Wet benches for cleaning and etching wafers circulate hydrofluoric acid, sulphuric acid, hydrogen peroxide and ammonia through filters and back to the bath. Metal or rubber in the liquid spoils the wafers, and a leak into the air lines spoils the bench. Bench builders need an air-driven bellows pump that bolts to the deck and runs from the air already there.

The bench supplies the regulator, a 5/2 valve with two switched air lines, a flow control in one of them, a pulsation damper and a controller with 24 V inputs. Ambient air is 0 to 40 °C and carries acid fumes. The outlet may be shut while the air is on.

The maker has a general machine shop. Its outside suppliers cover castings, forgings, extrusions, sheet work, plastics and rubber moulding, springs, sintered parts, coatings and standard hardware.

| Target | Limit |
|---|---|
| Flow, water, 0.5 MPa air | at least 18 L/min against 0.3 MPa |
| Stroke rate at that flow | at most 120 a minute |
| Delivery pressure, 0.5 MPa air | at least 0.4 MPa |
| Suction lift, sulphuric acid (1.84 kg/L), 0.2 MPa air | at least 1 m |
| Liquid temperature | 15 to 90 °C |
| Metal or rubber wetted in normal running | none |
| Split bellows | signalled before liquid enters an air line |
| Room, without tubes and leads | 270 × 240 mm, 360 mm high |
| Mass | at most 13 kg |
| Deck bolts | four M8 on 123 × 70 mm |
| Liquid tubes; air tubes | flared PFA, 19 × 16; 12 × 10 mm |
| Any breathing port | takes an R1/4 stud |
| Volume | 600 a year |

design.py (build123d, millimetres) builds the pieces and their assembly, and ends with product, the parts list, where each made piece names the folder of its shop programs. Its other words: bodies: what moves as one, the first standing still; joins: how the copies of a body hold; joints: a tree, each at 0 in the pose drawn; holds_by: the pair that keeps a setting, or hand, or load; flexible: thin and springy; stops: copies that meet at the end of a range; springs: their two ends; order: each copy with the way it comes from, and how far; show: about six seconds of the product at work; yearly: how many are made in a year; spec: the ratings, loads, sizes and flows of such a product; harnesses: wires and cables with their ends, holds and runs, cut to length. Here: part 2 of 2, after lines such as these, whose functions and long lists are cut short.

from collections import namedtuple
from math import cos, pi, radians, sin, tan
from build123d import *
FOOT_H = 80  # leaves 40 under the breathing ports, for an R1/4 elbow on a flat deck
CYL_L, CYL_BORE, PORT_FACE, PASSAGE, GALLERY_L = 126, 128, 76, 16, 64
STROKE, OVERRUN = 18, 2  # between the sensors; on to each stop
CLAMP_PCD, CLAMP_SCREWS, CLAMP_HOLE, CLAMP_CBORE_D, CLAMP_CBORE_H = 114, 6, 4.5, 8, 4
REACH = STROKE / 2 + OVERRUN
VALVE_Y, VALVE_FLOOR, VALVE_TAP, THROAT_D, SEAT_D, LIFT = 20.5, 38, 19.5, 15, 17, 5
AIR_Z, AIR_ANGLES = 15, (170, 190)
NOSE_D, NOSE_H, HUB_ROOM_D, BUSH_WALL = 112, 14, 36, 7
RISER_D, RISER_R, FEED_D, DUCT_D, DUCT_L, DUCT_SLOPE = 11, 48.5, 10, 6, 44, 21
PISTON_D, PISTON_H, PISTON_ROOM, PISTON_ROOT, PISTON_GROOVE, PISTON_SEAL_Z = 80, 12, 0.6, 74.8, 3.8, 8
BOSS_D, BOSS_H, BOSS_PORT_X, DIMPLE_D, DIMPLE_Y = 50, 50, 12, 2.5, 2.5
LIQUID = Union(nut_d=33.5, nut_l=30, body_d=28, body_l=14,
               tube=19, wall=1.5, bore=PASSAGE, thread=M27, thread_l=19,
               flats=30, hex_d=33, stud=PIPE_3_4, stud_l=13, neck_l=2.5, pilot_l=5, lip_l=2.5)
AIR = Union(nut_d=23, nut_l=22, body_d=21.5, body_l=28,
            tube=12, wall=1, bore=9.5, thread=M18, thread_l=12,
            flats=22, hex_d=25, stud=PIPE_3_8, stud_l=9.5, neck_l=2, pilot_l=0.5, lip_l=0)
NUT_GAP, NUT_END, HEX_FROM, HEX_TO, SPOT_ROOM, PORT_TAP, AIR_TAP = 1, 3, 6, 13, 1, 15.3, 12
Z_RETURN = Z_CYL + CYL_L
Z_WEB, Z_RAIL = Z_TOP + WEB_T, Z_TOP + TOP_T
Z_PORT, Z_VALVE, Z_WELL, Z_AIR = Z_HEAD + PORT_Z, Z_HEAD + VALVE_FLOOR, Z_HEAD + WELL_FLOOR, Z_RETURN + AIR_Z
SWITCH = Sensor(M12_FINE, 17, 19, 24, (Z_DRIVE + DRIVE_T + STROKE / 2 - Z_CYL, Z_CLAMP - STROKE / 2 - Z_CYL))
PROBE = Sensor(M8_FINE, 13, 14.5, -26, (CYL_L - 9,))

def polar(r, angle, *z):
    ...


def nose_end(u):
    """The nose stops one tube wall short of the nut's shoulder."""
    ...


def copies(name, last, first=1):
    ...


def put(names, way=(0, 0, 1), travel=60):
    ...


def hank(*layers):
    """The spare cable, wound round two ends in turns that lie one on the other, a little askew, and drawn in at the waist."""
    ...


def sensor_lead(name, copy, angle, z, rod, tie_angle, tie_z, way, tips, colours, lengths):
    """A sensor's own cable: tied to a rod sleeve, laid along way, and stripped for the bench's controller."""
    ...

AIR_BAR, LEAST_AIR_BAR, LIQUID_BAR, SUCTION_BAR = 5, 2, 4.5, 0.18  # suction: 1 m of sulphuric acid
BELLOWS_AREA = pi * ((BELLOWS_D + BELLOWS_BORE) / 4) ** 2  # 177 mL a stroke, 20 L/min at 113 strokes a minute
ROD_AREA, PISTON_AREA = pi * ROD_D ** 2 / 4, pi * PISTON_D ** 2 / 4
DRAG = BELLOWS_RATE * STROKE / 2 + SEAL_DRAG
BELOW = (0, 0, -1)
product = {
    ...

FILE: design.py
    "order": [
        put("Base plate-1"), put(copies("Dowel", 2)), put("Head-1"), put("Housing O-ring-1"),
        put(["Poppet-1", "Valve spring-2"]), put(["Valve spring-1", "Poppet-2"]), put("Valve seat-1"), put("Valve case-1"),
        {"group": "bellows", "steps": [
            put("Bellows-1"), put("Clamp ring-1", (0, 1, 0), 80), put("Clamp ring-2", (0, -1, 0), 80),
            put("Drive plate-1"), put(copies("Clamp screw", CLAMP_SCREWS)), put("Piston rod-1")]},
        put("@bellows", travel=80), put("Housing O-ring-2", travel=170), put("Cylinder-1", travel=170), put("Housing O-ring-3"),
        {"group": "bush", "steps": [put("Rod bush-1"), put("Rod O-ring-1"), put("Bush O-ring-1", BELOW)]},
        {"group": "return", "steps": [put("Return cylinder-1"), put("@bush"), put("Circlip-1", BELOW)]},
        {"group": "piston", "steps": [put("Piston-1"), put("Piston O-ring-1"), put("Guide ring-1", BELOW)]},
        put("@return"), put("@piston"), put("Piston washer-1"), put("Piston nut-1"), put(copies("Rod sleeve", 4), travel=230),
        {"group": "top", "steps": [put("Top plate-1"), put(copies("Foot", 2)), put(copies("Foot screw", 4), BELOW), put(copies("Thread insert", 4))]},
        put("@top"), put(copies("Tie rod", 4), travel=330),
        put(copies("Tie washer", 4)), put(copies("Tie nut", 4)), put(copies("Tie washer", 8, 5), BELOW), put(copies("Tie nut", 8, 5), BELOW),
        put("Collar O-ring-1"), put("Vent cap-1"), put("Centre plate-1"),
        put(copies("Centre washer", 4)), put(copies("Centre screw", 4)), put(copies("Screw plug", 4)),
        put(copies("Nut cap", 4)), put(copies("Nut cap", 8, 5), BELOW),
        *[put(f"{part}-{i}", (0, side, 0)) for i, side in enumerate((-1, 1), 1) for part in ("Port O-ring", "Liquid fitting", "Liquid nut")],
        *[put(f"Air {part}-{i}", polar(1, a, 0)) for i, a in enumerate(AIR_ANGLES, 1) for part in ("O-ring", "fitting", "nut")],
        *[put(copies(part, 2), polar(1, SWITCH.angle, 0)) for part in ("Sensor O-ring", "Stroke sensor")],
        *[put(part, polar(1, PROBE.angle, 0)) for part in ("Probe O-ring-1", "Leak probe-1")],
    ],
    "show": 2 * [
        {"move": {"suction": LIFT, "discharge": 0}, "seconds": 0.3}, {"move": {"stroke": STROKE / 2}, "seconds": 1.2},
        {"move": {"suction": 0, "discharge": LIFT}, "seconds": 0.3}, {"move": {"stroke": -STROKE / 2}, "seconds": 1.2},
    ],
    "harnesses": [
        sensor_lead("Upper sensor", "Stroke sensor-1", SWITCH.angle, SWITCH.heights[0], rod=1, tie_angle=50, tie_z=135,
                    way=[[76, 88, 53], [66, 100, 12], [20, 104, 2], [-35, 110, 2], *hank(0, 1, 2), [-32, 74, 8], [-15, 50, 2]],
                    tips=[[3, 36, 1], [-7, 29, 1]], colours=("brown", "blue"), lengths=(92, 24, 24)),
        sensor_lead("Lower sensor", "Stroke sensor-2", SWITCH.angle, SWITCH.heights[1], rod=1, tie_angle=0, tie_z=112,
                    way=[[87, 70, 53], [88, 84, 15], [60, 92, 3], [0, 96, 8], [-35, 110, 14], *hank(3, 4, 5),
                         [-22, 88, 18], [0, 115, 6], [-3, 134, 2], [-11, 157, 2]],
                    tips=[[-27, 170, 1], [-4, 168, 1]], colours=("brown", "blue"), lengths=(80, 22, 15)),
        sensor_lead("Leak probe", "Leak probe-1", PROBE.angle, PROBE.heights[0], rod=4, tie_angle=0, tie_z=150,
                    way=[[75, -62, 90], [86, -56, 52], [90, -46, 22], [70, -28, 3], [0, -20, 2], [-90, -24, 2], [-115, -13, 2], [-129, -4, 2]],
                    tips=[[-164, -20, 1], [-155, 8, 1]], colours=("red", "black"), lengths=(80, 45, 30)),
    ],
    "spec": {
        "size": [None, 2 * (PORT_FACE + LIQUID.body_l + NUT_GAP + LIQUID.nut_l), Z_RAIL + FOOT_H], "grams": 12100, "volts": 24,
        "bar": LIQUID_BAR, "range_c": [10, 100], "meets": ["HF", "H2SO4", "H2O2", "NH4OH"],  # the liquid
        "wetted": ["Head-1", "Bellows-1", "Valve case-1", "Valve seat-1",
                   *[c for name in ("Poppet", "Valve spring", "Liquid fitting") for c in copies(name, 2)]],
        "mates": [
            *[[f"Liquid fitting-{i}", "flare union 19 x 16", [0, side * (PORT_FACE + nose_end(LIQUID)), Z_PORT], [0, side, 0]]
              for i, side in enumerate((-1, 1), 1)],
            *[[f"Air fitting-{i}", "flare union 12 x 10", polar(PORT_FACE + nose_end(AIR), a, Z_AIR), polar(1, a, 0)]
              for i, a in enumerate(AIR_ANGLES, 1)],
            *[["Vent cap-1", "Rp1/4", [x, 0, Z_WEB + BOSS_H], [0, 0, 1]] for x in (-BOSS_PORT_X, BOSS_PORT_X)],
            *[[insert, "M8"] for insert in copies("Thread insert", 4)],
        ],
        "work": [{"drive": "stroke", "by": "fluid", "out": "stroke", "travel": 2 * REACH,  # delivery, then suction on the least air
                  "newtons": round(liquid / 10 * BELLOWS_AREA + DRAG), "rated": round(air / 10 * (area - ROD_AREA))}
                 for liquid, air, area in ((LIQUID_BAR, AIR_BAR, BELLOWS_AREA), (SUCTION_BAR, LEAST_AIR_BAR, PISTON_AREA))],
        "loads": [{"in": "Cylinder-1", "bar": AIR_BAR}, {"in": "Return cylinder-1", "bar": AIR_BAR}, {"in": "Head-1", "bar": LIQUID_BAR}],
        # The two valves open in turn, never together, and each union seals on the user's flared tube, which isn't drawn
        "flows": [
            {"of": "acid", "bar": LIQUID_BAR, "in": [0, -PORT_FACE - nose_end(LIQUID) + 2, Z_PORT], "out": [0, PORT_FACE + nose_end(LIQUID) - 2, Z_PORT],
             "open": {"suction": LIFT, "discharge": LIFT}, "shut": {"suction": 0, "discharge": 0}},
            *[{"of": "air", "bar": AIR_BAR, "in": polar(PORT_FACE + nose_end(AIR) - 2, a, Z_AIR), "out": polar(r, a, Z_RETURN + z)}
              for a, r, z in zip(AIR_ANGLES, (RISER_R, PISTON_D / 2 + 2), (2 - NOSE_H, 2))],
        ],
    },
}
